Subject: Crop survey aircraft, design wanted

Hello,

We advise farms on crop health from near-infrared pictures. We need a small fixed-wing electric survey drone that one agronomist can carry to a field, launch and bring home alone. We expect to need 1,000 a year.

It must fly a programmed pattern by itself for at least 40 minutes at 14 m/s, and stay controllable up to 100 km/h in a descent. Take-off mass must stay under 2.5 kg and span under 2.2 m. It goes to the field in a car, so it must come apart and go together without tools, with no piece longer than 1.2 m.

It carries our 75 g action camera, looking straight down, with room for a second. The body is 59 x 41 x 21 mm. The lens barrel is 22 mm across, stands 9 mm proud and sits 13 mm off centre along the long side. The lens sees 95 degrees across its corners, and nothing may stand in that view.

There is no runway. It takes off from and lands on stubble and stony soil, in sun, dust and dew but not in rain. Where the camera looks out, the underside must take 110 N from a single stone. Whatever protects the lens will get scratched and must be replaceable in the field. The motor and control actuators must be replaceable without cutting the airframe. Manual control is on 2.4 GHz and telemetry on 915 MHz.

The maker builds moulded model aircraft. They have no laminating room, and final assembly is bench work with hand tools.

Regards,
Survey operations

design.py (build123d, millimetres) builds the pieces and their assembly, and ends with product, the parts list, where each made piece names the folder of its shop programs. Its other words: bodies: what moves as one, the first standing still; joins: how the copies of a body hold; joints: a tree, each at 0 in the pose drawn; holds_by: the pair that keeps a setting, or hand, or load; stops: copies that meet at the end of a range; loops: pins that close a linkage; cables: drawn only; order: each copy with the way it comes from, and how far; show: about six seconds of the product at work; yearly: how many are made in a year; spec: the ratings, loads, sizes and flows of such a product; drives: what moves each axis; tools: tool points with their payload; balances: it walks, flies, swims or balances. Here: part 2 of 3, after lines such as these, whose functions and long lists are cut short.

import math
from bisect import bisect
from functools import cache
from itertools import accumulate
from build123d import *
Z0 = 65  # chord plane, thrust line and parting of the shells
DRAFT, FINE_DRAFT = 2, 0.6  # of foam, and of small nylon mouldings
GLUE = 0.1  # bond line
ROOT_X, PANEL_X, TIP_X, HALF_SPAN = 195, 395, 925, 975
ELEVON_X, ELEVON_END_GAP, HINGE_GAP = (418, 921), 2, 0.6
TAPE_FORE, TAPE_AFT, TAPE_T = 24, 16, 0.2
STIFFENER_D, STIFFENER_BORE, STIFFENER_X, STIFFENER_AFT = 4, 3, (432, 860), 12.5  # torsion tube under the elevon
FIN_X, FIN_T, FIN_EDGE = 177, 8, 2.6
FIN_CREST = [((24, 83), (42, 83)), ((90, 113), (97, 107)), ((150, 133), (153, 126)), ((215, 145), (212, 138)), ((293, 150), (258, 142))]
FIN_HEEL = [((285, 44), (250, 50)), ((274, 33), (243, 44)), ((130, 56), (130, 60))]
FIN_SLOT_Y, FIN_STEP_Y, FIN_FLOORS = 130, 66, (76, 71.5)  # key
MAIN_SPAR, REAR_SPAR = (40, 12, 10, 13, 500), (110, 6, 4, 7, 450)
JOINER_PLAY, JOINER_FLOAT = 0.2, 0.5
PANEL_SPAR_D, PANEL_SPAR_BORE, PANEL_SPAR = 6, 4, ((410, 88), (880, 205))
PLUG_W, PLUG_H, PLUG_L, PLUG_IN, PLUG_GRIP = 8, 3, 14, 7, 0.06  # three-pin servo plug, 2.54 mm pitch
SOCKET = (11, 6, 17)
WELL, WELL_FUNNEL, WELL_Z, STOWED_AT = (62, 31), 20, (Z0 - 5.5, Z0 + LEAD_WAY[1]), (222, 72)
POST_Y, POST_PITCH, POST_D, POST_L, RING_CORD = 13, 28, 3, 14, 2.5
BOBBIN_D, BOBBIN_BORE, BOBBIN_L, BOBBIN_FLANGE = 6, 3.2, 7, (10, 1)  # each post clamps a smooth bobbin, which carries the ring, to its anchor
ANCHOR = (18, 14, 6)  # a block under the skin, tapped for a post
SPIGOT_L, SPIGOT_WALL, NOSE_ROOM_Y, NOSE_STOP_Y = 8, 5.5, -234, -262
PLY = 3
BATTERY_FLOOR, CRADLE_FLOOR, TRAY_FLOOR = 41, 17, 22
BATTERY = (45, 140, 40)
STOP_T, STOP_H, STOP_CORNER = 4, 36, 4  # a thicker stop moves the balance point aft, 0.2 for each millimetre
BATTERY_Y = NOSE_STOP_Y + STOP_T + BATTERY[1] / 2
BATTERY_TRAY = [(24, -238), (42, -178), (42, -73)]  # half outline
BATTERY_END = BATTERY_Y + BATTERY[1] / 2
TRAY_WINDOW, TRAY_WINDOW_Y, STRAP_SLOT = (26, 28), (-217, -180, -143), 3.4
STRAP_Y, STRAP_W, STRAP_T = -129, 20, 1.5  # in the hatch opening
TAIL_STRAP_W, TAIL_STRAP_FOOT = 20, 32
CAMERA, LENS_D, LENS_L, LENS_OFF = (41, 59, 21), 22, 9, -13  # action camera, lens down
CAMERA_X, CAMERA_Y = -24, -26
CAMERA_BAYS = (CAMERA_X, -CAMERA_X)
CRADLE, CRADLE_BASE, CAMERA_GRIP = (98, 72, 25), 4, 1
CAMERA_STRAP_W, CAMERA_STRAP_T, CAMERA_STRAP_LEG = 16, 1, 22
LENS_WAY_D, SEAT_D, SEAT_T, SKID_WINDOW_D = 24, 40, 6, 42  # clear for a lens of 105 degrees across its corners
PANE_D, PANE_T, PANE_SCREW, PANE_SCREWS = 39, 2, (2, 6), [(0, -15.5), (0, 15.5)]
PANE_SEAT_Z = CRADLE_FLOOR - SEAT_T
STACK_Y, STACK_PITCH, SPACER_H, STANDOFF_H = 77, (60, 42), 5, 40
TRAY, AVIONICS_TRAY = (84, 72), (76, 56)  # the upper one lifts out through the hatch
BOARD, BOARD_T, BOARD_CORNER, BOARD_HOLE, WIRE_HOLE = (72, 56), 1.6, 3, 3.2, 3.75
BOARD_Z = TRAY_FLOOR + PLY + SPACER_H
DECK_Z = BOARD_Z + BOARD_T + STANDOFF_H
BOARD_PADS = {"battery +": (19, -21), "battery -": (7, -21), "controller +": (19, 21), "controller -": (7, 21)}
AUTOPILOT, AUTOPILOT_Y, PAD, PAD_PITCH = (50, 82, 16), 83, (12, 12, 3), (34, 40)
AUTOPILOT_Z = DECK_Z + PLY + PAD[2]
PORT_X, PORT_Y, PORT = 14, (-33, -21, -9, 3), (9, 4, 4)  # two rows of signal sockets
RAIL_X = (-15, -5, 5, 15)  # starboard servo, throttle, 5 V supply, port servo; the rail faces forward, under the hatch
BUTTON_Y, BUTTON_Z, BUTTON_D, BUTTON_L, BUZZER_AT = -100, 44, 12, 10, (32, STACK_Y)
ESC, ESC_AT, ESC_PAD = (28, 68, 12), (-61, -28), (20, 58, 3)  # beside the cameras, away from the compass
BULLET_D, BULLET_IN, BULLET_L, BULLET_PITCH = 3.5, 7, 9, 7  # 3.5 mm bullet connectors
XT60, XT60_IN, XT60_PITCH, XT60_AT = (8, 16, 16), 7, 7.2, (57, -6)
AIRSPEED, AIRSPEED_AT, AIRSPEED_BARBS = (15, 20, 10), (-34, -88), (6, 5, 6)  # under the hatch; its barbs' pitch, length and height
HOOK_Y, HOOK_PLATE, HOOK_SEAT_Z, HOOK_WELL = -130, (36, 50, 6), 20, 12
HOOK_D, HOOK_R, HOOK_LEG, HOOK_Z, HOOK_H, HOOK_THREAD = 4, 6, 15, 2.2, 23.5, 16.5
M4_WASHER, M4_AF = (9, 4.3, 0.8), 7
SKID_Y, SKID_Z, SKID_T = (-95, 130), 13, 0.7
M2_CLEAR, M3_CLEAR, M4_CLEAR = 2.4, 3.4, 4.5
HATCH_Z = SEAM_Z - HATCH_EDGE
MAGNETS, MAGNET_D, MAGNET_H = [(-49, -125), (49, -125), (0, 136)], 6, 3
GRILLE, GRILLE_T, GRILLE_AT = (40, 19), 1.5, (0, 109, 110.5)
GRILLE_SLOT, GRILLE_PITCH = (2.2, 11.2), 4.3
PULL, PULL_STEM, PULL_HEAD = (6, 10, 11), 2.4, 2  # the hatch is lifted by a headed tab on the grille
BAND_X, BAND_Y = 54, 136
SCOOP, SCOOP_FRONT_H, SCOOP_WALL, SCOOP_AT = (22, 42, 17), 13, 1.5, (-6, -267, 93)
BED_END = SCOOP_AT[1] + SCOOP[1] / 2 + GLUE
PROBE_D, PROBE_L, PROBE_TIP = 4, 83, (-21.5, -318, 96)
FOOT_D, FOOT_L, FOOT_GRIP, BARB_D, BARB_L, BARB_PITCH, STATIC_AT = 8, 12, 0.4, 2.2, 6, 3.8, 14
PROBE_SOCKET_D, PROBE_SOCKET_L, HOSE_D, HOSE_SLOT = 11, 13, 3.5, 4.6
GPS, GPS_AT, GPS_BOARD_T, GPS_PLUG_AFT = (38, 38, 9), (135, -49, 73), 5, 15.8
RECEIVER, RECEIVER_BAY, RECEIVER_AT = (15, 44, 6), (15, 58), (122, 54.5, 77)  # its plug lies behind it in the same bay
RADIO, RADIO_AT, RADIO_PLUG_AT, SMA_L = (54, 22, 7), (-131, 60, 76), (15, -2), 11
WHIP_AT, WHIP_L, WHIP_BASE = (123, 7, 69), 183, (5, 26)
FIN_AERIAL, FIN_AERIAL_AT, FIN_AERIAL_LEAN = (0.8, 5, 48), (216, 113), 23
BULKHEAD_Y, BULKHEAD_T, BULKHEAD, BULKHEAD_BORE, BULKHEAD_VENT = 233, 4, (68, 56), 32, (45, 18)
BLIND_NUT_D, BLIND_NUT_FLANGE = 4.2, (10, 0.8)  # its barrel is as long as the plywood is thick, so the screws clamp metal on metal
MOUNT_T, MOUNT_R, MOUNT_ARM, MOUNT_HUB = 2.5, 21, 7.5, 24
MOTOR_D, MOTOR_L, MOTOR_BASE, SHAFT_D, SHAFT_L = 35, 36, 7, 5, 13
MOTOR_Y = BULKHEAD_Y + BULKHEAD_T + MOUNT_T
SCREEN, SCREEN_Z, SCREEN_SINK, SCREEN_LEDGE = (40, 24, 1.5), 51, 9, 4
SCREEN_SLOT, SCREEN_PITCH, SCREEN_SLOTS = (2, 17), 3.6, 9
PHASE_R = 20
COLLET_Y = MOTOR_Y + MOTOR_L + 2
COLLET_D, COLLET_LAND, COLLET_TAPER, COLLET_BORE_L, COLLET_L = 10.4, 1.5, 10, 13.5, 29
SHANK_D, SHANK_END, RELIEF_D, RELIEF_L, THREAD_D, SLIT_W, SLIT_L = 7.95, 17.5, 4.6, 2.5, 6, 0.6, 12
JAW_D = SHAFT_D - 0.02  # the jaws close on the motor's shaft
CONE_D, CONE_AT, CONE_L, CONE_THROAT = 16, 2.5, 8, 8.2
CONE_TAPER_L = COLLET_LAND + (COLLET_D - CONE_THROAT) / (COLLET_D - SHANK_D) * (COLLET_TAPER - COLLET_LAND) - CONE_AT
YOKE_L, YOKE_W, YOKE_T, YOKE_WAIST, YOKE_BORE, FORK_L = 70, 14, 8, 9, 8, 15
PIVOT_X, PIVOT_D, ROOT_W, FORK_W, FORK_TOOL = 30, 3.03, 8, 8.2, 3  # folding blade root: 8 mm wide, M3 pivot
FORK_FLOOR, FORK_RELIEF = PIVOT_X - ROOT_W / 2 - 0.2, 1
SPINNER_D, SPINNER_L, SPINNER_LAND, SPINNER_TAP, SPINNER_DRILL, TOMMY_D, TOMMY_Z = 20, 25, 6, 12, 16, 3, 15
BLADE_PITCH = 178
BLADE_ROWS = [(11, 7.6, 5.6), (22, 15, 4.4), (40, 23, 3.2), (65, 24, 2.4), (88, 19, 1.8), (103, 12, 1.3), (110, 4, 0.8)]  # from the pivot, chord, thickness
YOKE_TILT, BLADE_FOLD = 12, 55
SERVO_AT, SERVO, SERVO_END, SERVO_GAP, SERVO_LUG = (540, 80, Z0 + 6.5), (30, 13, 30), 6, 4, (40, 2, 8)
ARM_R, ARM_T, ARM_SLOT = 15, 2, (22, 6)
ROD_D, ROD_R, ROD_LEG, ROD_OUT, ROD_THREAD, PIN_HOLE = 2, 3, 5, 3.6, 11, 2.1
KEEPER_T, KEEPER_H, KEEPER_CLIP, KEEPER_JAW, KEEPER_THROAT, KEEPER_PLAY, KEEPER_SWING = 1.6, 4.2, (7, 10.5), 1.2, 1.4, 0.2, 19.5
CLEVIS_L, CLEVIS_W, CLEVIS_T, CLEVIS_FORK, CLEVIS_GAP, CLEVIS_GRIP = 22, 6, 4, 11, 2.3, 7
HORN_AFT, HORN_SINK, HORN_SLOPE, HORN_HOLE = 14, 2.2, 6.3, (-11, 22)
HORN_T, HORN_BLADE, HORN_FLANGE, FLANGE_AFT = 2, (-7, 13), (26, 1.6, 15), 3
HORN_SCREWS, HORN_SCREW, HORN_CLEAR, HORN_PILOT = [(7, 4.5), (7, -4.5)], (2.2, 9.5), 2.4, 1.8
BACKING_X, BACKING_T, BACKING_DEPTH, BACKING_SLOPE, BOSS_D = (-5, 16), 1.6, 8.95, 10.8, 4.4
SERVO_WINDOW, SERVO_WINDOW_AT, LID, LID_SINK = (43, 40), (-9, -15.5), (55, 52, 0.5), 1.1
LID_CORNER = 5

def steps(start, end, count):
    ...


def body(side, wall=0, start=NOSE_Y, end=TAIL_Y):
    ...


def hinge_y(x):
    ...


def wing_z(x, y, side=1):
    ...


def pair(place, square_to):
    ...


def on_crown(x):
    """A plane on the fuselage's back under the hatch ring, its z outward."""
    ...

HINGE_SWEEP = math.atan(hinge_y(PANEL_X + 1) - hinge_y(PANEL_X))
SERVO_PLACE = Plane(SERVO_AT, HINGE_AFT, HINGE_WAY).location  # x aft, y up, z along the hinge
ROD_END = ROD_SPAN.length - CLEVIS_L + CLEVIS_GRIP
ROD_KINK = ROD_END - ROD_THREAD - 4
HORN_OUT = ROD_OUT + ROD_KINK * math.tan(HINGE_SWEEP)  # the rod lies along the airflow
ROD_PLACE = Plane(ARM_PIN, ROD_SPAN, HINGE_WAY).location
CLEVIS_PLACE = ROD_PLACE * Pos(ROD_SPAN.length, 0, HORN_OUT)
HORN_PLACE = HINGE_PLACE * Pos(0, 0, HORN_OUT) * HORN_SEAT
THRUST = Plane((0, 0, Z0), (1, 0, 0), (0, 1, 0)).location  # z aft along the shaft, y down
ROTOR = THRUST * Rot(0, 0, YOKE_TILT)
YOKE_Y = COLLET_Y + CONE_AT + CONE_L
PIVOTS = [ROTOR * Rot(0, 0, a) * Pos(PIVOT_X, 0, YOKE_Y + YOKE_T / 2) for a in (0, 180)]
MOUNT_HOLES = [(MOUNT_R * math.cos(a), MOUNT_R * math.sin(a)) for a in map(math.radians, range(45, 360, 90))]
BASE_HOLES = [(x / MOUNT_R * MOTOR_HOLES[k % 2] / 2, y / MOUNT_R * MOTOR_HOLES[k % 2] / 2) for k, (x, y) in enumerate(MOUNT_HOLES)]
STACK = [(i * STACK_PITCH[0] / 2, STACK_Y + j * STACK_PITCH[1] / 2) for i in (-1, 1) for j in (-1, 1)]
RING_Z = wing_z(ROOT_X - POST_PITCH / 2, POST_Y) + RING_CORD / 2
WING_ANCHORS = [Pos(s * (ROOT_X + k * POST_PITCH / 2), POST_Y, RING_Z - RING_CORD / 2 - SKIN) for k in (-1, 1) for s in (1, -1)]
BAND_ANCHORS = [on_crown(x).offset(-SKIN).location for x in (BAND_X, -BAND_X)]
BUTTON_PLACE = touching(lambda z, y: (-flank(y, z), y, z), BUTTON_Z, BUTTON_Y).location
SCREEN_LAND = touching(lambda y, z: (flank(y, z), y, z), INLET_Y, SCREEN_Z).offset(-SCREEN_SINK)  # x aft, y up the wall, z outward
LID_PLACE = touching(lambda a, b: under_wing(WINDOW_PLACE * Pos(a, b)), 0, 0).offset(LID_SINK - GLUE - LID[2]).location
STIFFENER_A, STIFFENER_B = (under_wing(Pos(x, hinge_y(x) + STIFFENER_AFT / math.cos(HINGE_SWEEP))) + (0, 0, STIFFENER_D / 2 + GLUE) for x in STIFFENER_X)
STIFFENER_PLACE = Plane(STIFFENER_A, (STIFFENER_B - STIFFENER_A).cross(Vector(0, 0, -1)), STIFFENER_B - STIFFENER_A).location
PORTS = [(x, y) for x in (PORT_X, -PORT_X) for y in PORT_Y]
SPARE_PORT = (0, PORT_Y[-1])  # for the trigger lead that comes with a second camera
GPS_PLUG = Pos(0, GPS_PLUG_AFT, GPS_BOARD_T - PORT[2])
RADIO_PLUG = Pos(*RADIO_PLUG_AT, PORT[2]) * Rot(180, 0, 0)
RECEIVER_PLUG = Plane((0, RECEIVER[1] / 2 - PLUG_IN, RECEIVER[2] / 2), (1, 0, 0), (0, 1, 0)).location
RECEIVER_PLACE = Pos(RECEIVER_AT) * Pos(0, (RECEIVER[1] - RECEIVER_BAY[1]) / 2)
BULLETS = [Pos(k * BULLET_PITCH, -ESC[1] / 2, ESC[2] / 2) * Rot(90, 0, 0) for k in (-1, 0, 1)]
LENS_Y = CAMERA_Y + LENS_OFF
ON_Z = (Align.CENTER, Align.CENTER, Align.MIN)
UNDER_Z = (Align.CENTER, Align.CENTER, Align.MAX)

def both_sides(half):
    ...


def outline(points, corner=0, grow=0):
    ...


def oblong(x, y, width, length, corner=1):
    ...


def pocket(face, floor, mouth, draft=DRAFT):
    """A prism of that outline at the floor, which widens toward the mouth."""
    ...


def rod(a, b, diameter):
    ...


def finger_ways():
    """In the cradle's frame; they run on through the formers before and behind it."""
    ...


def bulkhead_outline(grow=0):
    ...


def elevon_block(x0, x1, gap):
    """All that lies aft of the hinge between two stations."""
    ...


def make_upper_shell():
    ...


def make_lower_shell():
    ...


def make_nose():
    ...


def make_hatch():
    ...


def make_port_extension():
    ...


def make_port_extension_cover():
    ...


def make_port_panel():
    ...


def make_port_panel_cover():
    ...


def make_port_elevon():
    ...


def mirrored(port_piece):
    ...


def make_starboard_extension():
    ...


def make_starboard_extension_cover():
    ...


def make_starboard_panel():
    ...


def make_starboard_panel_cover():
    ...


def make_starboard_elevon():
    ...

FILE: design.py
def fin_section(x, share):
    crest, heel = ([Vector(a) + (Vector(b) - Vector(a)) * share for a, b in rows] for rows in (FIN_CREST, FIN_HEEL))
    key = [(FIN_SLOT_Y, FIN_FLOORS[1]), (FIN_STEP_Y, FIN_FLOORS[1]), (FIN_STEP_Y, FIN_FLOORS[0]), (crest[0].X, FIN_FLOORS[0])]
    with BuildSketch(Plane.YZ.offset(x)) as sketch:
        with BuildLine():
            Spline(*crest)
            Polyline(crest[-1], *heel, *key, crest[0])
        make_face()
    return sketch.sketch


def make_fin():
    with BuildPart() as part:
        extrude(fin_section(0, 0), amount=FIN_EDGE / 2, dir=(1, 0, 0))
        loft([fin_section(FIN_EDGE / 2, 0), fin_section(FIN_T * 0.39, 0.45), fin_section(FIN_T / 2, 1)])
        mirror(about=Plane.YZ)
    return part.part


def cradle_outer():
    return pocket(oblong(0, 0, *CRADLE[:2], 4), 0, CRADLE[2])


def cradle_rooms():
    """For each of two cameras: its pocket, a hole for the lens, and the finger notches, whose rear one also passes the trigger lead."""
    pockets = [pocket(oblong(x, 0, CAMERA[0] - CAMERA_GRIP, CAMERA[1] - CAMERA_GRIP, 2), CRADLE_BASE, CRADLE[2] + 1, 1) for x in CAMERA_BAYS]
    return [*pockets, *[rod((x, LENS_OFF, 0), (x, LENS_OFF, CRADLE_BASE + 1), LENS_D + 1) for x in CAMERA_BAYS], *finger_ways()]


def make_camera_cradle():
    with BuildPart() as part:
        add(cradle_outer())
        add(cradle_rooms(), mode=Mode.SUBTRACT)
    return part.part


# ---- Flat pieces
def make_battery_stop():
    with BuildPart() as part:
        with BuildSketch():
            RectangleRounded(BATTERY[0], STOP_H, STOP_CORNER)
        extrude(amount=STOP_T)
    return part.part


def make_battery_tray():
    with BuildPart() as part:
        with BuildSketch():
            add(outline([(x, y - BATTERY_Y) for x, y in both_sides(BATTERY_TRAY)], 4))
            with Locations(*[(s * (BATTERY[0] / 2 + 1.5), STRAP_Y - BATTERY_Y) for s in (1, -1)]):
                RectangleRounded(STRAP_SLOT, STRAP_W + 3, 1, mode=Mode.SUBTRACT)
            with Locations((0, (BATTERY[1] + STRAP_T) / 2)):
                RectangleRounded(TAIL_STRAP_W + 3, STRAP_SLOT, 1, mode=Mode.SUBTRACT)
            with Locations(*[(0, y - BATTERY_Y) for y in TRAY_WINDOW_Y]):
                RectangleRounded(*TRAY_WINDOW, 5, mode=Mode.SUBTRACT)
        extrude(amount=PLY)
    return part.part


def make_equipment_tray():
    with BuildPart() as part:
        with BuildSketch():
            RectangleRounded(*TRAY, 4)
            RectangleRounded(STACK_PITCH[0] - 16, STACK_PITCH[1] + 6, 6, mode=Mode.SUBTRACT)
            with GridLocations(*STACK_PITCH, 2, 2):
                Circle(M3_CLEAR / 2, mode=Mode.SUBTRACT)
        extrude(amount=PLY)
    return part.part


def make_avionics_tray():
    with BuildPart() as part:
        with BuildSketch():
            RectangleRounded(*AVIONICS_TRAY, 6)
            RectangleRounded(18, 30, 5, mode=Mode.SUBTRACT)
            with GridLocations(*STACK_PITCH, 2, 2):
                Circle(M3_CLEAR / 2, mode=Mode.SUBTRACT)
        extrude(amount=PLY)
    return part.part


def make_bulkhead():
    with BuildPart() as part:
        with BuildSketch():
            add(bulkhead_outline())
            Circle(BULKHEAD_BORE / 2, mode=Mode.SUBTRACT)
            for angle in (0, 90):
                RectangleRounded(*BULKHEAD_VENT, 3, rotation=angle, mode=Mode.SUBTRACT)  # cooling air and phase leads
            with Locations(*MOUNT_HOLES):
                Circle(BLIND_NUT_D / 2, mode=Mode.SUBTRACT)
        extrude(amount=BULKHEAD_T)
    return part.part


def make_hook_plate():
    with BuildPart() as part:
        with BuildSketch():
            RectangleRounded(*HOOK_PLATE[:2], 4)
            Circle(M4_CLEAR / 2, mode=Mode.SUBTRACT)
        extrude(amount=HOOK_PLATE[2])
    return part.part


def anchor_blank():
    return block(ANCHOR, 1.5)


def make_post_anchor():
    with BuildPart() as part:
        add(anchor_blank())
        Cylinder(POST_D / 2, ANCHOR[2], align=ON_Z, mode=Mode.SUBTRACT)  # M3
    return part.part


def make_servo_lid():
    return block(LID, LID_CORNER)


def make_inlet_screen():
    with BuildPart() as part:
        with BuildSketch():
            RectangleRounded(*SCREEN[:2], 2)
            with GridLocations(SCREEN_PITCH, 0, SCREEN_SLOTS, 1):
                SlotOverall(SCREEN_SLOT[1], SCREEN_SLOT[0], rotation=90, mode=Mode.SUBTRACT)
        extrude(amount=SCREEN[2])
    return part.part


def seat_blank():
    return tube(SEAT_D, LENS_WAY_D, SEAT_T)


def make_pane_seat():
    with BuildPart() as part:
        add(seat_blank())
        with Locations(*PANE_SCREWS):
            Cylinder(PANE_SCREW[0] / 2, SEAT_T, align=ON_Z, mode=Mode.SUBTRACT)  # M2
    return part.part


def make_camera_pane():
    with BuildPart() as part:
        with BuildSketch():
            Circle(PANE_D / 2)
            with Locations(*PANE_SCREWS):
                Circle(M2_CLEAR / 2, mode=Mode.SUBTRACT)
        extrude(amount=PANE_T)
    return part.part


def make_cross_mount():
    with BuildPart() as part:
        with BuildSketch() as plan:
            Circle(MOUNT_HUB / 2)
            for angle in (45, 135):
                SlotCenterToCenter(2 * MOUNT_R, MOUNT_ARM, rotation=angle)
            fillet([v for v in plan.vertices() if abs(math.hypot(v.X, v.Y) - MOUNT_HUB / 2) < 0.01 and min(abs(v.X), abs(v.Y)) > 1], 3)
            Circle(SHAFT_D, mode=Mode.SUBTRACT)
            with Locations(*MOUNT_HOLES, *BASE_HOLES):
                Circle(M3_CLEAR / 2, mode=Mode.SUBTRACT)
        extrude(amount=MOUNT_T)
    return part.part


def make_power_board():
    with BuildPart() as part:
        with BuildSketch():
            RectangleRounded(*BOARD, BOARD_CORNER)
            with GridLocations(*STACK_PITCH, 2, 2):
                Circle(BOARD_HOLE / 2, mode=Mode.SUBTRACT)
            with Locations(*BOARD_PADS.values()):
                Circle(WIRE_HOLE / 2, mode=Mode.SUBTRACT)
        extrude(amount=BOARD_T)
    return part.part


# ---- Formed, moulded and bent fittings
def belly(out):
    return body(-1, -out, SKID_Y[0] - 30, SKID_Y[1] + 30)


def make_belly_skid():
    with BuildPart() as part:
        add(belly(GLUE + SKID_T))
        with Locations((0, sum(SKID_Y) / 2, SKID_Z)):
            Box(200, SKID_Y[1] - SKID_Y[0], 30, align=UNDER_Z, mode=Mode.INTERSECT)
        add(belly(GLUE), mode=Mode.SUBTRACT)
        with Locations(*[(x, LENS_Y, 0) for x in CAMERA_BAYS]):
            Cylinder(SKID_WINDOW_D / 2, 2 * SKID_Z, mode=Mode.SUBTRACT)
    return part.part


def grille_blank():
    with BuildPart() as part:
        add(block((*GRILLE, GRILLE_T), 1.5))
        add(pocket(oblong(0, 0, *PULL[:2]), GRILLE_T + PULL[2], GRILLE_T / 2))
    return part.part


def grille_slots():
    """The two middle slots run on up to the pull's head, and leave its stem between them."""
    middle = (PULL_STEM + GRILLE_SLOT[0]) / 2
    slots = [pocket(oblong(s * (middle + k * GRILLE_PITCH), 0, *GRILLE_SLOT, 0.7), GRILLE_T + (1 if k else PULL[2] - PULL_HEAD), -0.5) for s in (1, -1) for k in range(4)]
    return [slot.fillet(0.5, slot.edges().group_by(Axis.Z)[-1]) for slot in slots]


def make_vent_grille():
    with BuildPart() as part:
        add(grille_blank())
        add(grille_slots(), mode=Mode.SUBTRACT)
    return part.part


def scoop_form(wall):
    """The scoop's outside, or with wall its inside, which runs past both ends and the foot."""
    sections = []
    for y in (-SCOOP[1] / 2 - wall, SCOOP[1] / 2 + wall):
        high = SCOOP_FRONT_H + (SCOOP[2] - SCOOP_FRONT_H) * (y / SCOOP[1] + 0.5) - wall
        foot, lean = SCOOP[0] / 2 - wall, math.tan(math.radians(DRAFT))
        with BuildSketch(Plane.XZ.offset(-y)) as sketch:
            Polygon((-foot - wall * lean, -wall), (foot + wall * lean, -wall), (foot - high * lean, high), (-foot + high * lean, high), align=None)
            fillet(sketch.vertices().group_by(Axis.Y)[-1], 5 - wall)
        sections.append(sketch.sketch.face().outer_wire())
    return Solid.make_loft(sections, ruled=True)


def make_nose_scoop():
    with BuildPart() as part:
        add(scoop_form(0))
        add(scoop_form(SCOOP_WALL), mode=Mode.SUBTRACT)
    return part.part


def make_probe_socket():
    """It grips the probe's foot, which stops on two lips; the hoses pass between them."""
    bore, depth = FOOT_D - FOOT_GRIP, PROBE_TIP[1] + PROBE_L - BED_END
    with BuildPart() as part:
        Cylinder(PROBE_SOCKET_D / 2, PROBE_SOCKET_L, align=ON_Z)
        Cylinder(bore / 2, depth, align=ON_Z, mode=Mode.SUBTRACT)
        chamfer(part.edges().group_by(Axis.Z)[0], 0.35)
        with BuildSketch():
            Circle(bore / 2)
            Rectangle(HOSE_SLOT, FOOT_D, mode=Mode.INTERSECT)
        extrude(amount=PROBE_SOCKET_L, mode=Mode.SUBTRACT)
    return part.part


def horn_blank():
    x, y = HORN_HOLE
    front, rear = HORN_BLADE
    with BuildPart() as part:
        with BuildSketch():
            Polygon((front, 0), (rear, 0), (rear, 2), (x + 2.6, y + 1.5), (x - 3, y - 0.4), align=None)
            with Locations(HORN_HOLE):
                Circle(3.2)
        extrude(amount=HORN_T / 2, both=True)
        with BuildSketch():
            with Locations((FLANGE_AFT, HORN_FLANGE[1] / 2)):
                Rectangle(*HORN_FLANGE[:2])
        extrude(amount=HORN_FLANGE[2] / 2, both=True, taper=FINE_DRAFT)
    return part.part


def make_horn():
    with BuildPart() as part:
        add(horn_blank())
        with Locations(HORN_HOLE):
            Cylinder(PIN_HOLE / 2, HORN_T, mode=Mode.SUBTRACT)
        add([rod((x, -1, z), (x, HORN_FLANGE[1] + 1, z), HORN_CLEAR) for x, z in HORN_SCREWS], mode=Mode.SUBTRACT)
    return part.part


def backing_blank():
    (front, rear), slope = BACKING_X, math.tan(math.radians(BACKING_SLOPE))
    face = [(x, (x - HORN_SCREWS[0][0]) * slope - BACKING_DEPTH) for x in (front, rear)]
    with BuildPart() as part:
        with BuildSketch():
            Polygon(*[(x, y - BACKING_T) for x, y in face], *reversed(face), align=None)
        extrude(amount=HORN_FLANGE[2] / 2, both=True)
        fillet(part.edges().filter_by(Axis.Y), 2)
        with BuildSketch(Plane.XZ):
            with Locations(*HORN_SCREWS):
                Circle(BOSS_D / 2)
        extrude(amount=BACKING_DEPTH + BACKING_T / 2, taper=-FINE_DRAFT)
    return part.part


def backing_pilots():
    depth = BACKING_DEPTH + BACKING_T + 1
    return [Solid.make_cone(HORN_PILOT / 2, HORN_PILOT / 2 - depth * math.tan(math.radians(FINE_DRAFT)), depth, Plane((x, 0, z), z_dir=(0, -1, 0))) for x, z in HORN_SCREWS]


def make_backing_plate():
    with BuildPart() as part:
        add(backing_blank())
        add(backing_pilots(), mode=Mode.SUBTRACT)
    return part.part


def clevis_blank():
    with BuildPart() as part:
        with BuildSketch():
            with Locations((-CLEVIS_L, 0)):
                Rectangle(CLEVIS_L + 2.6, CLEVIS_T, align=(Align.MIN, Align.CENTER))
        extrude(amount=CLEVIS_W / 2, both=True)
        with BuildSketch(Plane.XZ):  # the barrel is narrower than the fork
            for s in (1, -1):
                Polygon((-CLEVIS_L, s * CLEVIS_T / 2), (-CLEVIS_FORK - 5, s * CLEVIS_T / 2), (-CLEVIS_FORK - 1, s * CLEVIS_W / 2), (-CLEVIS_L, s * CLEVIS_W / 2), align=None)
            with Locations((-CLEVIS_FORK, 0)):
                RectangleRounded(2 * CLEVIS_FORK, CLEVIS_GAP, 1, align=(Align.MIN, Align.CENTER))
        extrude(amount=CLEVIS_T, both=True, mode=Mode.SUBTRACT)
    return part.part


def make_clevis():
    with BuildPart() as part:
        add(clevis_blank())
        Cylinder((ROD_D - 0.05) / 2, CLEVIS_W + 1, mode=Mode.SUBTRACT)  # the knurled pin presses in
        add(rod((-CLEVIS_L, 0, 0), (-CLEVIS_FORK + 1.5, 0, 0), ROD_D), mode=Mode.SUBTRACT)  # M2
    return part.part


def wire_piece(corners, diameter, radius):
    with BuildPart() as part:
        with BuildLine() as path:
            FilletPolyline(*corners, radius=radius)
        with BuildSketch(Plane(corners[0], z_dir=Vector(corners[1]) - Vector(corners[0]))):
            Circle(diameter / 2)
        sweep(path=path.wire())
    return part.part


ROD_CORNERS = [(0, 0, -ROD_LEG), (0, 0, ROD_OUT), (ROD_KINK, 0, HORN_OUT), (ROD_END, 0, HORN_OUT)]
HOOK_CORNERS = [(0, 0, HOOK_H), (0, 0, 0), (0, HOOK_LEG, 0)]


def make_pushrod():
    return wire_piece(ROD_CORNERS, ROD_D, ROD_R)


def make_launch_hook():  # open aft, so that the cord's ring drops off
    return wire_piece(HOOK_CORNERS, HOOK_D, HOOK_R)


# ---- Propeller hub
def taper_d(z):
    return COLLET_D - (COLLET_D - SHANK_D) * (z - COLLET_LAND) / (COLLET_TAPER - COLLET_LAND)


def drill_point(diameter):
    return diameter / 2 / math.tan(math.radians(59))


def make_collet():
    relief = SHANK_END + RELIEF_L
    with BuildPart() as part:
        with BuildSketch(Plane.XZ):
            Polygon((JAW_D / 2, 0), (COLLET_D / 2, 0), (COLLET_D / 2, COLLET_LAND), (SHANK_D / 2, COLLET_TAPER), (SHANK_D / 2, SHANK_END), (RELIEF_D / 2, SHANK_END),
                    (RELIEF_D / 2, relief), (THREAD_D / 2, relief), (THREAD_D / 2, COLLET_L), (0, COLLET_L),
                    (0, COLLET_BORE_L + drill_point(JAW_D)), (JAW_D / 2, COLLET_BORE_L), align=None)
        revolve(axis=Axis.Z)
        for angle in (0, 90):
            Box(2 * COLLET_D, SLIT_W, SLIT_L, rotation=(0, 0, angle), align=ON_Z, mode=Mode.SUBTRACT)
    return part.part


def make_drive_cone():
    with BuildPart() as part:
        with BuildSketch(Plane.XZ):
            Polygon((taper_d(CONE_AT) / 2, 0), (CONE_D / 2 - 1, 0), (CONE_D / 2, 1), (CONE_D / 2, CONE_L), (CONE_THROAT / 2, CONE_L), (CONE_THROAT / 2, CONE_TAPER_L), align=None)
        revolve(axis=Axis.Z)
    return part.part


def yoke_outline():
    half = [(CONE_D / 2 - 3, CONE_D / 2), (CONE_D / 2 + 3, YOKE_WAIST / 2), (YOKE_L / 2 - FORK_L - 3, YOKE_WAIST / 2),
            (YOKE_L / 2 - FORK_L + 2, YOKE_W / 2), (YOKE_L / 2, YOKE_W / 2)]
    with BuildSketch() as plan:
        Polygon(*both_sides([(x, -y) for x, y in half] + half[::-1]), align=None)
        fillet([v for v in plan.vertices() if abs(v.X) < PIVOT_X], 5)
        fillet([v for v in plan.vertices() if abs(v.X) > PIVOT_X], 1)
    return plan.face()


def make_yoke():
    with BuildPart() as part:
        extrude(yoke_outline(), amount=YOKE_T, dir=(0, 0, 1))
        with BuildSketch():
            Circle(YOKE_BORE / 2)
            with PolarLocations(FORK_FLOOR, 2):
                Rectangle(FORK_L, FORK_W, align=(Align.MIN, Align.CENTER))
                with Locations(*[(FORK_RELIEF, s * (FORK_W / 2 - FORK_RELIEF)) for s in (1, -1)]):
                    Circle(FORK_TOOL / 2)  # corner reliefs
        extrude(amount=YOKE_T, mode=Mode.SUBTRACT)
        add([rod((x, -YOKE_W, YOKE_T / 2), (x, YOKE_W, YOKE_T / 2), PIVOT_D) for x in (PIVOT_X, -PIVOT_X)], mode=Mode.SUBTRACT)
    return part.part


SPINNER_TIP = (1.5, SPINNER_L)
SPINNER_R = ((SPINNER_L - SPINNER_LAND) ** 2 + (SPINNER_D / 2 - SPINNER_TIP[0]) ** 2) / (SPINNER_D - 2 * SPINNER_TIP[0])  # ogive, tangent to the land


def make_spinner():
    core = THREAD_D - 1
    with BuildPart() as part:
        with BuildSketch(Plane.XZ):
            with BuildLine():
                Polyline(SPINNER_TIP, (0, SPINNER_L), (0, SPINNER_DRILL + drill_point(core)), (core / 2, SPINNER_DRILL), (core / 2, SPINNER_TAP), (THREAD_D / 2, SPINNER_TAP),
                         (THREAD_D / 2, 0), (SPINNER_D / 2, 0), (SPINNER_D / 2, SPINNER_LAND))
                TangentArc((SPINNER_D / 2, SPINNER_LAND), SPINNER_TIP, tangent=(0, 1))
            make_face()
        revolve(axis=Axis.Z)
        add(rod((0, -SPINNER_D, TOMMY_Z), (0, SPINNER_D, TOMMY_Z), TOMMY_D), mode=Mode.SUBTRACT)
    return part.part


# ---- Bought pieces
def make_blade():
    """Its root's square heel stops it open; its flank stops it folded, before it can pass over centre."""
    half = ROOT_W / 2
    with BuildPart() as part:
        with BuildSketch(Plane.XZ):
            Circle(half)
            Polygon((-half, -half), (6, -half), (12, -3), (12, 3), (6, half), (0, half), (-half, 0), align=None)
            Circle(PIVOT_D / 2, mode=Mode.SUBTRACT)
        extrude(amount=half, both=True)
        for k, (x, width, thick) in enumerate(BLADE_ROWS):
            with BuildSketch(Plane.YZ.offset(x)):
                Ellipse(width / 2, thick / 2, rotation=-bool(k) * math.degrees(math.atan(BLADE_PITCH / (2 * math.pi * (x + PIVOT_X)))))
        loft()
    return part.part


def make_motor_stator():
    with BuildPart() as part:
        Cylinder(MOTOR_D / 2, MOTOR_BASE, align=ON_Z)
        Cylinder(6.5, MOTOR_L - 5, align=ON_Z)  # bearing tube
        with BuildSketch(Plane.XY.offset(MOTOR_BASE + 3)):
            with PolarLocations(10, 12):
                Rectangle(8, 3)  # wound teeth
        extrude(amount=MOTOR_L - MOTOR_BASE - 10)
        with Locations((0, PHASE_R - 2, 0)):
            Box(12, 8, 5.5, align=ON_Z)  # lead boot
        Cylinder(SHAFT_D / 2 + 0.02, MOTOR_L, align=ON_Z, mode=Mode.SUBTRACT)
        with Locations(*BASE_HOLES):
            Cylinder(1.5, MOTOR_BASE - 1, align=ON_Z, mode=Mode.SUBTRACT)
        with PolarLocations(13, 3, start_angle=180, angular_range=270):
            Cylinder(3.5, MOTOR_BASE, align=ON_Z, mode=Mode.SUBTRACT)  # air reaches the windings
    return part.part


def make_motor_rotor():
    with BuildPart() as part:
        with BuildSketch(Plane.XZ):
            Polygon((0, -2), (SHAFT_D / 2, -2), (SHAFT_D / 2, MOTOR_L - 4.9), (14.6, MOTOR_L - 4.9), (14.6, MOTOR_BASE + 0.5), (MOTOR_D / 2, MOTOR_BASE + 0.5),
                    (MOTOR_D / 2, MOTOR_L - 3), (MOTOR_D / 2 - 3, MOTOR_L), (SHAFT_D / 2, MOTOR_L), (SHAFT_D / 2, MOTOR_L + SHAFT_L), (0, MOTOR_L + SHAFT_L), align=None)
        revolve(axis=Axis.Z)
        with Locations((0, 0, -0.1)):
            Cylinder(4.2, 0.7, align=UNDER_Z)  # circlip, in the cross mount's centre hole
        with Locations((0, 0, MOTOR_L)), PolarLocations(10, 6):
            Cylinder(3, 12, mode=Mode.SUBTRACT)
    return part.part


def make_servo_case():
    length, thick, high = SERVO
    with BuildPart() as part:
        with Locations((SERVO_END - length / 2, 0, -SERVO_GAP)):
            Box(length, thick, high, align=UNDER_Z)
            with Locations((0, 0, -SERVO_LUG[2])):
                Box(SERVO_LUG[0], thick, SERVO_LUG[1])
                with GridLocations(SERVO_LUG[0] - 5, 0, 2, 1):
                    Cylinder(1.1, SERVO_LUG[1], mode=Mode.SUBTRACT)
        with Locations((0, 0, -SERVO_GAP)):
            Cylinder(5.5, 1.4, align=ON_Z)
        Cylinder(2.52, 10, align=UNDER_Z, mode=Mode.SUBTRACT)
    return part.part


def make_servo_arm():
    with BuildPart() as part:
        with BuildSketch():
            Circle(4)
            Polygon((-3.5, 0), (3.5, 0), (2.6, ARM_R), (-2.6, ARM_R), align=None)
            with Locations((0, ARM_R)):
                Circle(2.8)
                Circle(PIN_HOLE / 2, mode=Mode.SUBTRACT)
        extrude(amount=ARM_T / 2, both=True)
        Cylinder(4, 2.5, align=UNDER_Z)
        Cylinder(2.5, 9.9, align=UNDER_Z)  # 25-tooth output spline
        Cylinder(2.2, 2.4, align=ON_Z)  # its screw
    return part.part


def make_rod_keeper():
    """Its eye goes over the rod's leg, behind the arm; then it swings until its clip snaps round the rod."""
    (front, rear), face = KEEPER_CLIP, -ARM_T / 2 - KEEPER_PLAY
    corner, kink = (Vector(c) for c in ROD_CORNERS[1:3])
    with BuildPart() as part:
        with BuildSketch(Plane.XY.offset(face)):
            Circle(KEEPER_H / 2)
            Rectangle(rear, KEEPER_H, align=(Align.MIN, Align.CENTER))
            Circle(PIN_HOLE / 2, mode=Mode.SUBTRACT)
        extrude(amount=-KEEPER_T)
        with BuildSketch(Plane.XY.offset(face)):
            Polygon((front, -KEEPER_JAW), (rear, -KEEPER_JAW), (rear, KEEPER_H / 2), (front, KEEPER_H / 2), align=None)
        extrude(amount=ROD_OUT + rear * math.tan(HINGE_SWEEP) + ROD_D - face)
        with BuildSketch(Plane(corner, (0, 1, 0), kink - corner)):
            Circle(ROD_D / 2)
            flank = [(0, KEEPER_THROAT / 2), (-0.8, KEEPER_THROAT / 2), (-2, ROD_D * 0.7)]
            Polygon(*flank, *[(x, -y) for x, y in reversed(flank)], align=None)
        extrude(amount=2 * rear, mode=Mode.SUBTRACT)
    return part.part


def make_hinge_tape():
    sections = []
    for x in steps(PANEL_X + ELEVON_END_GAP, ELEVON_X[1] - ELEVON_END_GAP, 6):
        low, high = ([Vector(x, y, wing_z(x, y) + up) for y in steps(hinge_y(x) - TAPE_FORE, hinge_y(x) + TAPE_AFT, 4)] for up in (0.02, TAPE_T))
        sections.append(Wire([Edge.make_spline(low), Edge.make_line(low[-1], high[-1]), Edge.make_spline(high), Edge.make_line(high[0], low[0])]))
    with BuildPart() as part:
        add(Solid.make_loft(sections))
        add(elevon_block(PANEL_X, ELEVON_X[0] + ELEVON_END_GAP, -2 * HINGE_GAP), mode=Mode.SUBTRACT)  # only its front half runs on to the root
        with Locations(HORN_PLACE * Pos(FLANGE_AFT, 0, 0)):
            Box(HORN_FLANGE[0] + 1, 10, HORN_FLANGE[2] + 1, mode=Mode.SUBTRACT)
    return part.part


def tube(diameter, bore, length):
    with BuildPart() as part:
        Cylinder(diameter / 2, length, align=ON_Z)
        Cylinder(bore / 2, length, align=ON_Z, mode=Mode.SUBTRACT)
    return part.part


def block(size, corner=0.8):
    with BuildPart() as part:
        with BuildSketch():
            RectangleRounded(*size[:2], corner)
        extrude(amount=size[2])
    return part.part


def make_bobbin():
    with BuildPart() as part:
        Cylinder(BOBBIN_D / 2, BOBBIN_L, align=ON_Z)
        with Locations((0, 0, BOBBIN_L)):
            Cylinder(BOBBIN_FLANGE[0] / 2, BOBBIN_FLANGE[1], align=ON_Z)
        Cylinder(BOBBIN_BORE / 2, BOBBIN_L + BOBBIN_FLANGE[1], align=ON_Z, mode=Mode.SUBTRACT)
    return part.part


def make_blind_nut():
    with BuildPart() as part:
        Cylinder(BLIND_NUT_D / 2, BULKHEAD_T, align=ON_Z)
        Cylinder(BLIND_NUT_FLANGE[0] / 2, BLIND_NUT_FLANGE[1], align=UNDER_Z)
        Cylinder(1.5, 2 * BULKHEAD_T, mode=Mode.SUBTRACT)  # M3
    return part.part


def make_wing_ring():
    with BuildPart() as part:
        with BuildSketch(mode=Mode.PRIVATE) as course:
            SlotCenterToCenter(POST_PITCH, BOBBIN_D + RING_CORD)
        with BuildSketch(course.wire().edges().filter_by(GeomType.LINE)[0].location_at(0)):
            Circle(RING_CORD / 2)
        sweep(path=course.wire())
    return part.part


def make_hatch_ring():
    reach = (BOBBIN_D + RING_CORD) / 2
    planes = [on_crown(x).offset(RING_CORD / 2 + 0.1) for x in steps(-BAND_X, BAND_X, 12)]
    with BuildPart() as part:
        with BuildLine() as course:
            for s, end in ((1, planes[-1]), (-1, planes[0])):
                Spline(*[p.origin + p.y_dir * s * reach for p in planes], tangents=(planes[0].x_dir, planes[-1].x_dir))
                ThreePointArc(end.origin + end.y_dir * reach, end.origin + end.x_dir * s * reach, end.origin - end.y_dir * reach)
        for edge in course.edges():
            with BuildSketch(Plane(edge @ 0, z_dir=edge % 0)):
                Circle(RING_CORD / 2)
            sweep(path=edge)
    return part.part


def make_battery():
    with BuildPart() as part:
        Box(*BATTERY, align=ON_Z)
        fillet(part.edges().filter_by(Axis.Y), 3)
    return part.part

def make_battery_strap():
    """It runs under the tray and closes on top of the pack; open, its ends lie to either side."""
    with BuildPart() as part:
        for grow, mode in ((STRAP_T, Mode.ADD), (0, Mode.SUBTRACT)):
            with BuildSketch(Plane.XZ) as loop:
                with Locations((0, -PLY - grow)):
                    Rectangle(BATTERY[0] + 2 * grow, BATTERY[2] + PLY + 2 * grow, align=(Align.CENTER, Align.MIN))
                fillet(loop.vertices().group_by(Axis.Y)[-1], 3 + grow)
            extrude(amount=STRAP_W / 2, both=True, mode=mode)
    return part.part


def make_tail_strap():
    """Two flaps that close over the battery's end: one is sewn to the battery strap, the other passes through the tray."""
    top, front, foot = BATTERY[2] + STRAP_T, STRAP_Y - STRAP_W / 2 - BATTERY_END, -PLY - STRAP_T
    with BuildPart() as part:
        with BuildSketch(Plane.YZ):
            Polygon((front, top), (0, top), (0, foot), (TAIL_STRAP_FOOT, foot), (TAIL_STRAP_FOOT, -PLY), (STRAP_T, -PLY), (STRAP_T, top + STRAP_T), (front, top + STRAP_T), align=None)
        extrude(amount=TAIL_STRAP_W / 2, both=True)
    return part.part


def make_camera_strap():
    """Two flaps, glued to the cradle's sides, that close over both bays."""
    top, foot = (CRADLE[0] / 2 + z * math.tan(math.radians(DRAFT)) for z in (CRADLE[2], CRADLE[2] - CAMERA_STRAP_LEG))
    half = [(top, 0), (foot, -CAMERA_STRAP_LEG), (foot + CAMERA_STRAP_T, -CAMERA_STRAP_LEG), (top + CAMERA_STRAP_T, 0), (top, CAMERA_STRAP_T)]
    with BuildPart() as part:
        with BuildSketch(Plane.XZ):
            Polygon(*both_sides(half), align=None)
        extrude(amount=CAMERA_STRAP_W / 2, both=True)
    return part.part


def make_camera():
    with BuildPart() as part:
        add(block(CAMERA, 3))
        with Locations((0, LENS_OFF, 0)):
            Cylinder(LENS_D / 2, LENS_L, align=UNDER_Z)
    return part.part


def keyed(width, high, length):
    """A plug's body along z, one corner cut off as its key."""
    x, y, key = width / 2, high / 2, min(width, high) / 3
    return Solid.extrude(outline([(-x, -y), (x, -y), (x, y - key), (x - key, y), (-x, y)]), (0, 0, length))


def signal_socket():
    return keyed(PORT[0] - PLUG_GRIP, PORT[1] - PLUG_GRIP, PORT[2])


def servo_socket():
    return keyed(PLUG_W - PLUG_GRIP, PLUG_H - PLUG_GRIP, PLUG_L)


def rail_place(x):
    return Plane((x, PLUG_IN - AUTOPILOT[1] / 2, 6), (1, 0, 0), (0, -1, 0)).location


def make_autopilot():
    with BuildPart() as part:
        add(block(AUTOPILOT, 5))
        chamfer(part.edges().group_by(Axis.Z)[-1], 1.5)
        add([Pos(x, y, AUTOPILOT[2] - PORT[2]) * signal_socket() for x, y in (*PORTS, SPARE_PORT)], mode=Mode.SUBTRACT)
        add([rail_place(x) * servo_socket() for x in RAIL_X], mode=Mode.SUBTRACT)
    return part.part


def make_wing_socket():
    with BuildPart() as part:
        Box(*SOCKET, align=UNDER_Z)
        add(Pos(0, 0, -PLUG_IN) * servo_socket(), mode=Mode.SUBTRACT)
        with BuildSketch(Plane.XY.offset(-1)):  # lead-in
            Rectangle(PLUG_W + 0.1, PLUG_H + 0.1)
        extrude(amount=1, taper=-30, mode=Mode.SUBTRACT)
    return part.part


def make_xt60(socket):
    with BuildPart() as part:
        Box(XT60[0], XT60[2], XT60[1], align=UNDER_Z if socket else ON_Z)
        add(Pos(0, 0, -XT60_IN) * keyed(XT60[0] - 2 - socket * PLUG_GRIP, XT60[2] - 2 - socket * PLUG_GRIP, XT60_IN), mode=Mode.SUBTRACT if socket else Mode.ADD)
    return part.part


def make_controller():
    with BuildPart() as part:
        Box(*ESC, align=ON_Z)
        fillet(part.edges().filter_by(Axis.Y), 3)
        with Locations(*BULLETS):
            Cylinder((BULLET_D - PLUG_GRIP) / 2, BULLET_IN, align=UNDER_Z, mode=Mode.SUBTRACT)
    return part.part


def make_bullet():
    with BuildPart() as part:
        Cylinder(BULLET_D / 2, BULLET_IN - 0.5, align=UNDER_Z)
        Cylinder(BULLET_D / 2 + 0.75, BULLET_L, align=ON_Z)
    return part.part


def make_position_receiver():
    with BuildPart() as part:
        add(block((*GPS[:2], GPS_BOARD_T), 3))
        add(block((25, 25, GPS[2]), 2))  # patch aerial
        add(GPS_PLUG * signal_socket(), mode=Mode.SUBTRACT)
    return part.part


def make_control_receiver():
    with BuildPart() as part:
        add(block(RECEIVER, 2))
        add(RECEIVER_PLUG * servo_socket(), mode=Mode.SUBTRACT)
    return part.part


def make_radio():
    with BuildPart() as part:
        add(block(RADIO, 2))
        add(rod((0, 0, 3.5), (-RADIO[0] / 2 - SMA_L + 1, 0, 3.5), 6.4))  # SMA elbow
        with Locations((-RADIO[0] / 2 - SMA_L + 5, 0, 3.5)):
            Cylinder(2.8, 14, align=ON_Z)
        add(RADIO_PLUG * signal_socket(), mode=Mode.SUBTRACT)
    return part.part


def make_whip():
    with BuildPart() as part:
        Cylinder(WHIP_BASE[0] / 2, WHIP_BASE[1], align=ON_Z)
        Cylinder(0.8, WHIP_L, align=ON_Z)
    return part.part


def make_probe():
    """The hole in its tip leads to the upper barb, the static holes behind the tip to the lower one."""
    tube_r, foot_r, foot, barb = PROBE_D / 2, FOOT_D / 2, PROBE_L - FOOT_L, BARB_PITCH / 2
    with BuildPart() as part:
        with BuildSketch(Plane.XZ):
            Polygon((0, 0), (tube_r - 1.2, 0), (tube_r, 1.2), (tube_r, foot - 3), (foot_r, foot), (foot_r, PROBE_L - 0.5), (foot_r - 0.5, PROBE_L), (0, PROBE_L), align=None)
        revolve(axis=Axis.Z)
        with BuildSketch(Plane.XY.offset(PROBE_L)):
            with GridLocations(0, BARB_PITCH, 1, 2):
                Circle(BARB_D / 2)
        extrude(amount=BARB_L)
        for corners, bore in (([(0, 0, 0), (0, 0, foot), (0, -barb, PROBE_L - 3), (0, -barb, PROBE_L + BARB_L)], 1),
                              ([(0, 1.2, STATIC_AT - 1), (0, 1.2, foot), (0, barb, PROBE_L - 3), (0, barb, PROBE_L + BARB_L)], 0.8)):
            with BuildLine() as passage:
                FilletPolyline(*corners, radius=5)
            with BuildSketch(Plane(corners[0])):
                Circle(bore / 2)
            sweep(path=passage.wire(), mode=Mode.SUBTRACT)
        add(rod((-PROBE_D, 1.2, STATIC_AT), (PROBE_D, 1.2, STATIC_AT), 0.6), mode=Mode.SUBTRACT)
    return part.part


def make_airspeed_sensor():
    pitch, length, high = AIRSPEED_BARBS
    with BuildPart() as part:
        add(block(AIRSPEED))
        add([rod((x, 0, high), (x, -AIRSPEED[1] / 2 - length, high), 2.5) for x in (-pitch / 2, pitch / 2)])  # hose barbs
    return part.part


def make_button():
    with BuildPart() as part:
        Cylinder(BUTTON_D / 2, BUTTON_L, align=UNDER_Z)
        Cylinder(BUTTON_D / 2 + 1, 2, align=ON_Z)
        Cylinder(BUTTON_D / 2 - 1, 5, align=ON_Z)
    return part.part


def make_standoff():
    with BuildPart() as part:
        with BuildSketch():
            RegularPolygon(2.75, 6, major_radius=False)
            Circle(1.5, mode=Mode.SUBTRACT)
        extrude(amount=STANDOFF_H)
    return part.part


def screw(length, head_d=5.6, head_h=2.4, socket=0, d=3):
    """A metric screw: pan head with a cross recess, or with a hexagon socket."""
    with BuildPart() as part:
        Cylinder(d / 2, length, align=UNDER_Z)
        Cylinder(head_d / 2, head_h, align=ON_Z)
        fillet(part.edges().group_by(Axis.Z)[-1], 0.3 if head_h > 2.5 else 0.4 * d)
        with BuildSketch(Plane.XY.offset(head_h)):
            if socket:
                RegularPolygon(socket / 2, 6, major_radius=False)
            else:
                Rectangle(d - 0.2, 0.7)
                Rectangle(0.7, d - 0.2)
        extrude(amount=-head_h / 2, mode=Mode.SUBTRACT)
    return part.part


def make_horn_screw():
    diameter, length = HORN_SCREW
    with BuildPart() as part:
        with BuildSketch(Plane.XZ):
            Polygon((0, -length), (0.2, -length), (diameter / 2, 1.8 - length), (diameter / 2, 0), (2.1, 0), (2.1, 1), (1.4, 1.8), (0, 1.8), align=None)
        revolve(axis=Axis.Z)
        with BuildSketch(Plane.XY.offset(1.8)):
            Rectangle(2, 0.5)
            Rectangle(0.5, 2)
        extrude(amount=-1, mode=Mode.SUBTRACT)
    return part.part


def make_lock_nut():
    with BuildPart() as part:
        with BuildSketch():
            RegularPolygon(2.75, 6, major_radius=False)
        extrude(amount=2.4)
        Cylinder(2.6, 4, align=ON_Z)
        Cylinder(1.5, 4, align=ON_Z, mode=Mode.SUBTRACT)
    return part.part


def nut(d, across_flats, high):
    with BuildPart() as part:
        with BuildSketch():
            RegularPolygon(across_flats / 2, 6, major_radius=False)
            Circle(d / 2, mode=Mode.SUBTRACT)
        extrude(amount=high)
    return part.part


def pin(diameter, length):
    with BuildPart() as part:
        Cylinder(diameter / 2, length, align=ON_Z)
        chamfer(part.edges().filter_by(GeomType.CIRCLE), 0.2)
    return part.part


# ---- Assembly
HERE = Location()
ALONG_X = Rot(0, 90, 0)
SPAR_A, SPAR_B = (Vector(*p, Z0) for p in PANEL_SPAR)
STOWED = pair(Plane((*STOWED_AT, WELL_Z[0] + SOCKET[1] / 2), (0, 1, 0), (1, 0, 0)).location, "x")
AUTOPILOT_PLACE = Pos(0, AUTOPILOT_Y, AUTOPILOT_Z)
XT60_PLACE = Plane((*XT60_AT, BATTERY_FLOOR + XT60[2] / 2), (1, 0, 0), (0, -1, 0)).location
ESC_PLACE, PROBE_PLACE = Pos(*ESC_AT, BATTERY_FLOOR + ESC_PAD[2]), Pos(PROBE_TIP) * Rot(-90, 0, 0)
HOOK_PLATE_Z = HOOK_SEAT_Z - HOOK_PLATE[2]
BATTERY_Z, CAMERA_Z = BATTERY_FLOOR + PLY, CRADLE_FLOOR + CRADLE_BASE
AERIAL_PLACE = Pos(FIN_T / 2 - FIN_X + FIN_AERIAL[0] / 2, *FIN_AERIAL_AT) * Rot(-FIN_AERIAL_LEAN, 0, 0) * Pos(0, 0, -FIN_AERIAL[2] / 2)

if __name__ == "__main__":
    fin, horn, clevis, pushrod, blade, tape = make_fin(), make_horn(), make_clevis(), make_pushrod(), make_blade(), make_hinge_tape()
    servo_case, servo_arm, wing_socket, servo_plug = make_servo_case(), make_servo_arm(), make_wing_socket(), keyed(PLUG_W, PLUG_H, PLUG_L)
    signal_plug, keeper, clevis_pin, magnet = keyed(*PORT[:2], PORT[2] + 2), make_rod_keeper(), pin(ROD_D, CLEVIS_W), pin(MAGNET_D, MAGNET_H)
    main_sleeve, rear_sleeve = (tube(d, joiner + JOINER_PLAY, end - ROOT_X) for _, joiner, _, d, end in (MAIN_SPAR, REAR_SPAR))
    panel_spar, wing_ring, bobbin, pad = tube(PANEL_SPAR_D, PANEL_SPAR_BORE, (SPAR_B - SPAR_A).length), make_wing_ring(), make_bobbin(), block(PAD)
    post, stack_screw, tray_screw, standoff, spacer = screw(POST_L), screw(16), screw(10), make_standoff(), tube(6, 3.2, SPACER_H)
    motor_screw, mount_screw, pivot_screw = screw(6, 5.7, 1.65, 2), screw(8, 5.5, 3, 2.5), screw(20, 5.5, 3, 2.5)
    blind_nut, lock_nut, jam_nut = make_blind_nut(), make_lock_nut(), nut(ROD_D, 4, 1.6)
    backing_plate, horn_screw, screen = make_backing_plate(), make_horn_screw(), make_inlet_screen()
    pane, pane_seat, pane_screw = make_camera_pane(), make_pane_seat(), screw(PANE_SCREW[1], 4, 1.6, d=PANE_SCREW[0])
    anchor, lid, bullet, hook_washer = make_post_anchor(), make_servo_lid(), make_bullet(), tube(*M4_WASHER)
    stiffener = tube(STIFFENER_D, STIFFENER_BORE, (STIFFENER_B - STIFFENER_A).length)
    assembly = Compound(children=[
        HERE * make_lower_shell(),  # Lower shell-1
        HERE * make_upper_shell(),  # Upper shell-1
        HERE * make_nose(),  # Nose-1
        HERE * make_hatch(),  # Hatch-1
        Pos(GRILLE_AT) * make_vent_grille(),  # Vent grille-1
        *[Pos(x, y, z) * magnet for z in (HATCH_Z - MAGNET_H, HATCH_Z) for x, y in MAGNETS],  # Magnet
        HERE * make_hatch_ring(),  # Hatch ring-1
        *[Pos(x, 0, 0) * fin for x in (FIN_X, -FIN_X)],  # Fin
        HERE * make_belly_skid(),  # Belly skid-1
        *[Pos(x, LENS_Y, PANE_SEAT_Z) * pane_seat for x in CAMERA_BAYS],  # Pane seat
        *[Pos(x, LENS_Y, PANE_SEAT_Z - PANE_T) * pane for x in CAMERA_BAYS],  # Camera pane
        *[Pos(x, LENS_Y, PANE_SEAT_Z - PANE_T) * Pos(spot) * Rot(180, 0, 0) * pane_screw for x in CAMERA_BAYS for spot in PANE_SCREWS],  # Pane screw
        *[place * screen for place in pair(SCREEN_LAND.offset(-SCREEN[2] - GLUE).location, "x")],  # Inlet screen
        Pos(0, HOOK_Y, HOOK_PLATE_Z) * make_hook_plate(),  # Hook plate-1
        Pos(0, HOOK_Y, HOOK_Z) * make_launch_hook(),  # Launch hook-1
        *[Pos(0, HOOK_Y, z) * hook_washer for z in (HOOK_PLATE_Z - M4_WASHER[2], HOOK_SEAT_Z)],  # Hook washer
        Pos(0, HOOK_Y, HOOK_SEAT_Z + M4_WASHER[2]) * nut(HOOK_D, M4_AF, 3.2),  # Hook nut-1
        Pos(0, HOOK_Y, HOOK_PLATE_Z - M4_WASHER[2]) * Rot(180, 0, 0) * nut(HOOK_D, M4_AF, 2),  # Hook jam nut-1
        Pos(SCOOP_AT) * make_nose_scoop(),  # Nose scoop-1
        PROBE_PLACE * Pos(0, 0, BED_END - PROBE_TIP[1]) * make_probe_socket(),  # Probe socket-1
        PROBE_PLACE * make_probe(),  # Pitot probe-1
        HERE * make_port_extension(),  # Port extension-1
        HERE * make_starboard_extension(),  # Starboard extension-1
        HERE * make_port_extension_cover(),  # Port extension cover-1
        HERE * make_starboard_extension_cover(),  # Starboard extension cover-1
        HERE * make_port_panel(),  # Port panel-1
        HERE * make_starboard_panel(),  # Starboard panel-1
        HERE * make_port_panel_cover(),  # Port panel cover-1
        HERE * make_starboard_panel_cover(),  # Starboard panel cover-1
        HERE * make_port_elevon(),  # Port elevon-1
        HERE * make_starboard_elevon(),  # Starboard elevon-1
        *[place * stiffener for place in pair(STIFFENER_PLACE, "x")],  # Elevon stiffener
        *[place * lid for place in pair(LID_PLACE, "y")],  # Servo lid
        HERE * tape,  # Port hinge tape-1
        HERE * mirrored(tape),  # Starboard hinge tape-1
        Pos(-ROOT_X, MAIN_SPAR[0], Z0) * ALONG_X * tube(MAIN_SPAR[3], MAIN_SPAR[1] + JOINER_PLAY, 2 * ROOT_X),  # Main centre sleeve-1
        Pos(-ROOT_X, REAR_SPAR[0], Z0) * ALONG_X * tube(REAR_SPAR[3], REAR_SPAR[1] + JOINER_PLAY, 2 * ROOT_X),  # Rear centre sleeve-1
        *[place * main_sleeve for place in pair(Pos(ROOT_X, MAIN_SPAR[0], Z0) * ALONG_X, "x")],  # Main wing sleeve
        *[place * rear_sleeve for place in pair(Pos(ROOT_X, REAR_SPAR[0], Z0) * ALONG_X, "x")],  # Rear wing sleeve
        Pos(JOINER_FLOAT - MAIN_SPAR[4], MAIN_SPAR[0], Z0) * ALONG_X * tube(*MAIN_SPAR[1:3], 2 * (MAIN_SPAR[4] - JOINER_FLOAT)),  # Main joiner-1
        Pos(JOINER_FLOAT - REAR_SPAR[4], REAR_SPAR[0], Z0) * ALONG_X * tube(*REAR_SPAR[1:3], 2 * (REAR_SPAR[4] - JOINER_FLOAT)),  # Rear joiner-1
        *[place * panel_spar for place in pair(Plane(SPAR_A, z_dir=SPAR_B - SPAR_A).location, "x")],  # Panel spar
        *[place * Pos(0, 0, BOBBIN_L + BOBBIN_FLANGE[1]) * post for place in WING_ANCHORS + BAND_ANCHORS],  # Ring post
        *[place * bobbin for place in WING_ANCHORS + BAND_ANCHORS],  # Ring bobbin
        *[place * Pos(0, 0, -ANCHOR[2]) * anchor for place in WING_ANCHORS + BAND_ANCHORS],  # Post anchor
        *[Pos(x, POST_Y, RING_Z) * wing_ring for x in (ROOT_X, -ROOT_X)],  # Wing ring
        *[place * servo_case for place in pair(SERVO_PLACE, "y")],  # Servo case
        *[place * servo_arm for place in pair(SERVO_PLACE, "x")],  # Servo arm
        *[place * pushrod for place in pair(ROD_PLACE, "y")],  # Pushrod
        *[place * keeper for place in pair(ROD_PLACE, "y")],  # Rod keeper
        *[place * clevis for place in pair(CLEVIS_PLACE, "y")],  # Clevis
        *[place * jam_nut for place in pair(CLEVIS_PLACE * Pos(-CLEVIS_L, 0, 0) * Rot(0, -90, 0), "y")],  # Jam nut
        *[place * clevis_pin for place in pair(CLEVIS_PLACE * Pos(0, 0, -CLEVIS_W / 2), "y")],  # Clevis pin
        *[place * horn for place in pair(HORN_PLACE, "z")],  # Horn
        *[place * backing_plate for place in pair(HORN_PLACE, "z")],  # Backing plate
        *[place * Pos(x, HORN_FLANGE[1], z) * Rot(-90, 0, 0) * horn_screw for place in pair(HORN_PLACE, "z") for x, z in HORN_SCREWS],  # Horn screw
        *[place * wing_socket for place in STOWED],  # Wing socket
        *[place * Pos(0, 0, -PLUG_IN) * servo_plug for place in STOWED],  # Servo plug
        *[AUTOPILOT_PLACE * rail_place(x) * servo_plug for x in RAIL_X],  # Servo plug
        *[RECEIVER_PLACE * RECEIVER_PLUG * servo_plug],  # Servo plug
        THRUST * Pos(0, 0, BULKHEAD_Y) * make_bulkhead(),  # Bulkhead-1
        THRUST * Pos(0, 0, BULKHEAD_Y + BULKHEAD_T) * make_cross_mount(),  # Cross mount-1
        THRUST * Pos(0, 0, MOTOR_Y) * make_motor_stator(),  # Motor stator-1
        ROTOR * Pos(0, 0, MOTOR_Y) * make_motor_rotor(),  # Motor rotor-1
        *[THRUST * Pos(x, y, MOTOR_Y - MOUNT_T) * Rot(180, 0, 0) * motor_screw for x, y in BASE_HOLES],  # Motor screw
        *[THRUST * Pos(x, y, MOTOR_Y) * mount_screw for x, y in MOUNT_HOLES],  # Mount screw
        *[THRUST * Pos(x, y, BULKHEAD_Y) * blind_nut for x, y in MOUNT_HOLES],  # Blind nut
        ROTOR * Pos(0, 0, COLLET_Y) * make_collet(),  # Collet-1
        ROTOR * Pos(0, 0, COLLET_Y + CONE_AT) * make_drive_cone(),  # Drive cone-1
        ROTOR * Pos(0, 0, YOKE_Y) * make_yoke(),  # Yoke-1
        ROTOR * Pos(0, 0, YOKE_Y + YOKE_T) * make_spinner(),  # Spinner nut-1
        *[place * Rot(0, -BLADE_FOLD, 0) * blade for place in PIVOTS],  # Blade
        *[place * Pos(0, YOKE_W / 2) * Rot(-90, 0, 0) * pivot_screw for place in PIVOTS],  # Pivot screw
        *[place * Pos(0, -YOKE_W / 2) * Rot(90, 0, 0) * lock_nut for place in PIVOTS],  # Lock nut
        Pos(0, BATTERY_Y, BATTERY_FLOOR) * make_battery_tray(),  # Battery tray-1
        Pos(0, NOSE_STOP_Y, BATTERY_Z + BATTERY[2] / 2) * Rot(-90, 0, 0) * make_battery_stop(),  # Battery stop-1
        Pos(0, BATTERY_Y, BATTERY_Z) * make_battery(),  # Battery-1
        Pos(0, STRAP_Y, BATTERY_Z) * make_battery_strap(),  # Battery strap-1
        Pos(0, BATTERY_END, BATTERY_Z) * make_tail_strap(),  # Tail strap-1
        XT60_PLACE * make_xt60(True),  # Battery socket-1
        XT60_PLACE * make_xt60(False),  # Battery plug-1
        Pos(0, CAMERA_Y, CRADLE_FLOOR) * make_camera_cradle(),  # Camera cradle-1
        Pos(CAMERA_X, CAMERA_Y, CAMERA_Z) * make_camera(),  # Camera-1
        Pos(0, CAMERA_Y, CRADLE_FLOOR + CRADLE[2]) * make_camera_strap(),  # Camera strap-1
        Pos(0, STACK_Y, TRAY_FLOOR) * make_equipment_tray(),  # Equipment tray-1
        Pos(0, STACK_Y, BOARD_Z) * make_power_board(),  # Power board-1
        Pos(0, STACK_Y, DECK_Z) * make_avionics_tray(),  # Avionics tray-1
        *[Pos(x, y, TRAY_FLOOR) * Rot(180, 0, 0) * stack_screw for x, y in STACK],  # Stack screw
        *[Pos(x, y, TRAY_FLOOR + PLY) * spacer for x, y in STACK],  # Spacer
        *[Pos(x, y, BOARD_Z + BOARD_T) * standoff for x, y in STACK],  # Standoff
        *[Pos(x, y, DECK_Z + PLY) * tray_screw for x, y in STACK],  # Tray screw
        *[Pos(0, STACK_Y, DECK_Z + PLY) * place * pad for place in GridLocations(*PAD_PITCH, 2, 2)],  # Damping pad
        AUTOPILOT_PLACE * make_autopilot(),  # Autopilot-1
        *[AUTOPILOT_PLACE * Pos(x, y, AUTOPILOT[2] - PORT[2]) * signal_plug for x, y in PORTS],  # Signal plug
        *[place * signal_plug for place in (Pos(GPS_AT) * GPS_PLUG, Pos(RADIO_AT) * RADIO_PLUG)],  # Signal plug
        BUTTON_PLACE * Pos(0, 0, GLUE) * make_button(),  # Arming button-1
        Pos(*BUZZER_AT, DECK_Z + PLY) * tube(12, 2, 8),  # Buzzer-1
        Pos(*ESC_AT, BATTERY_FLOOR) * block(ESC_PAD),  # Controller pad-1
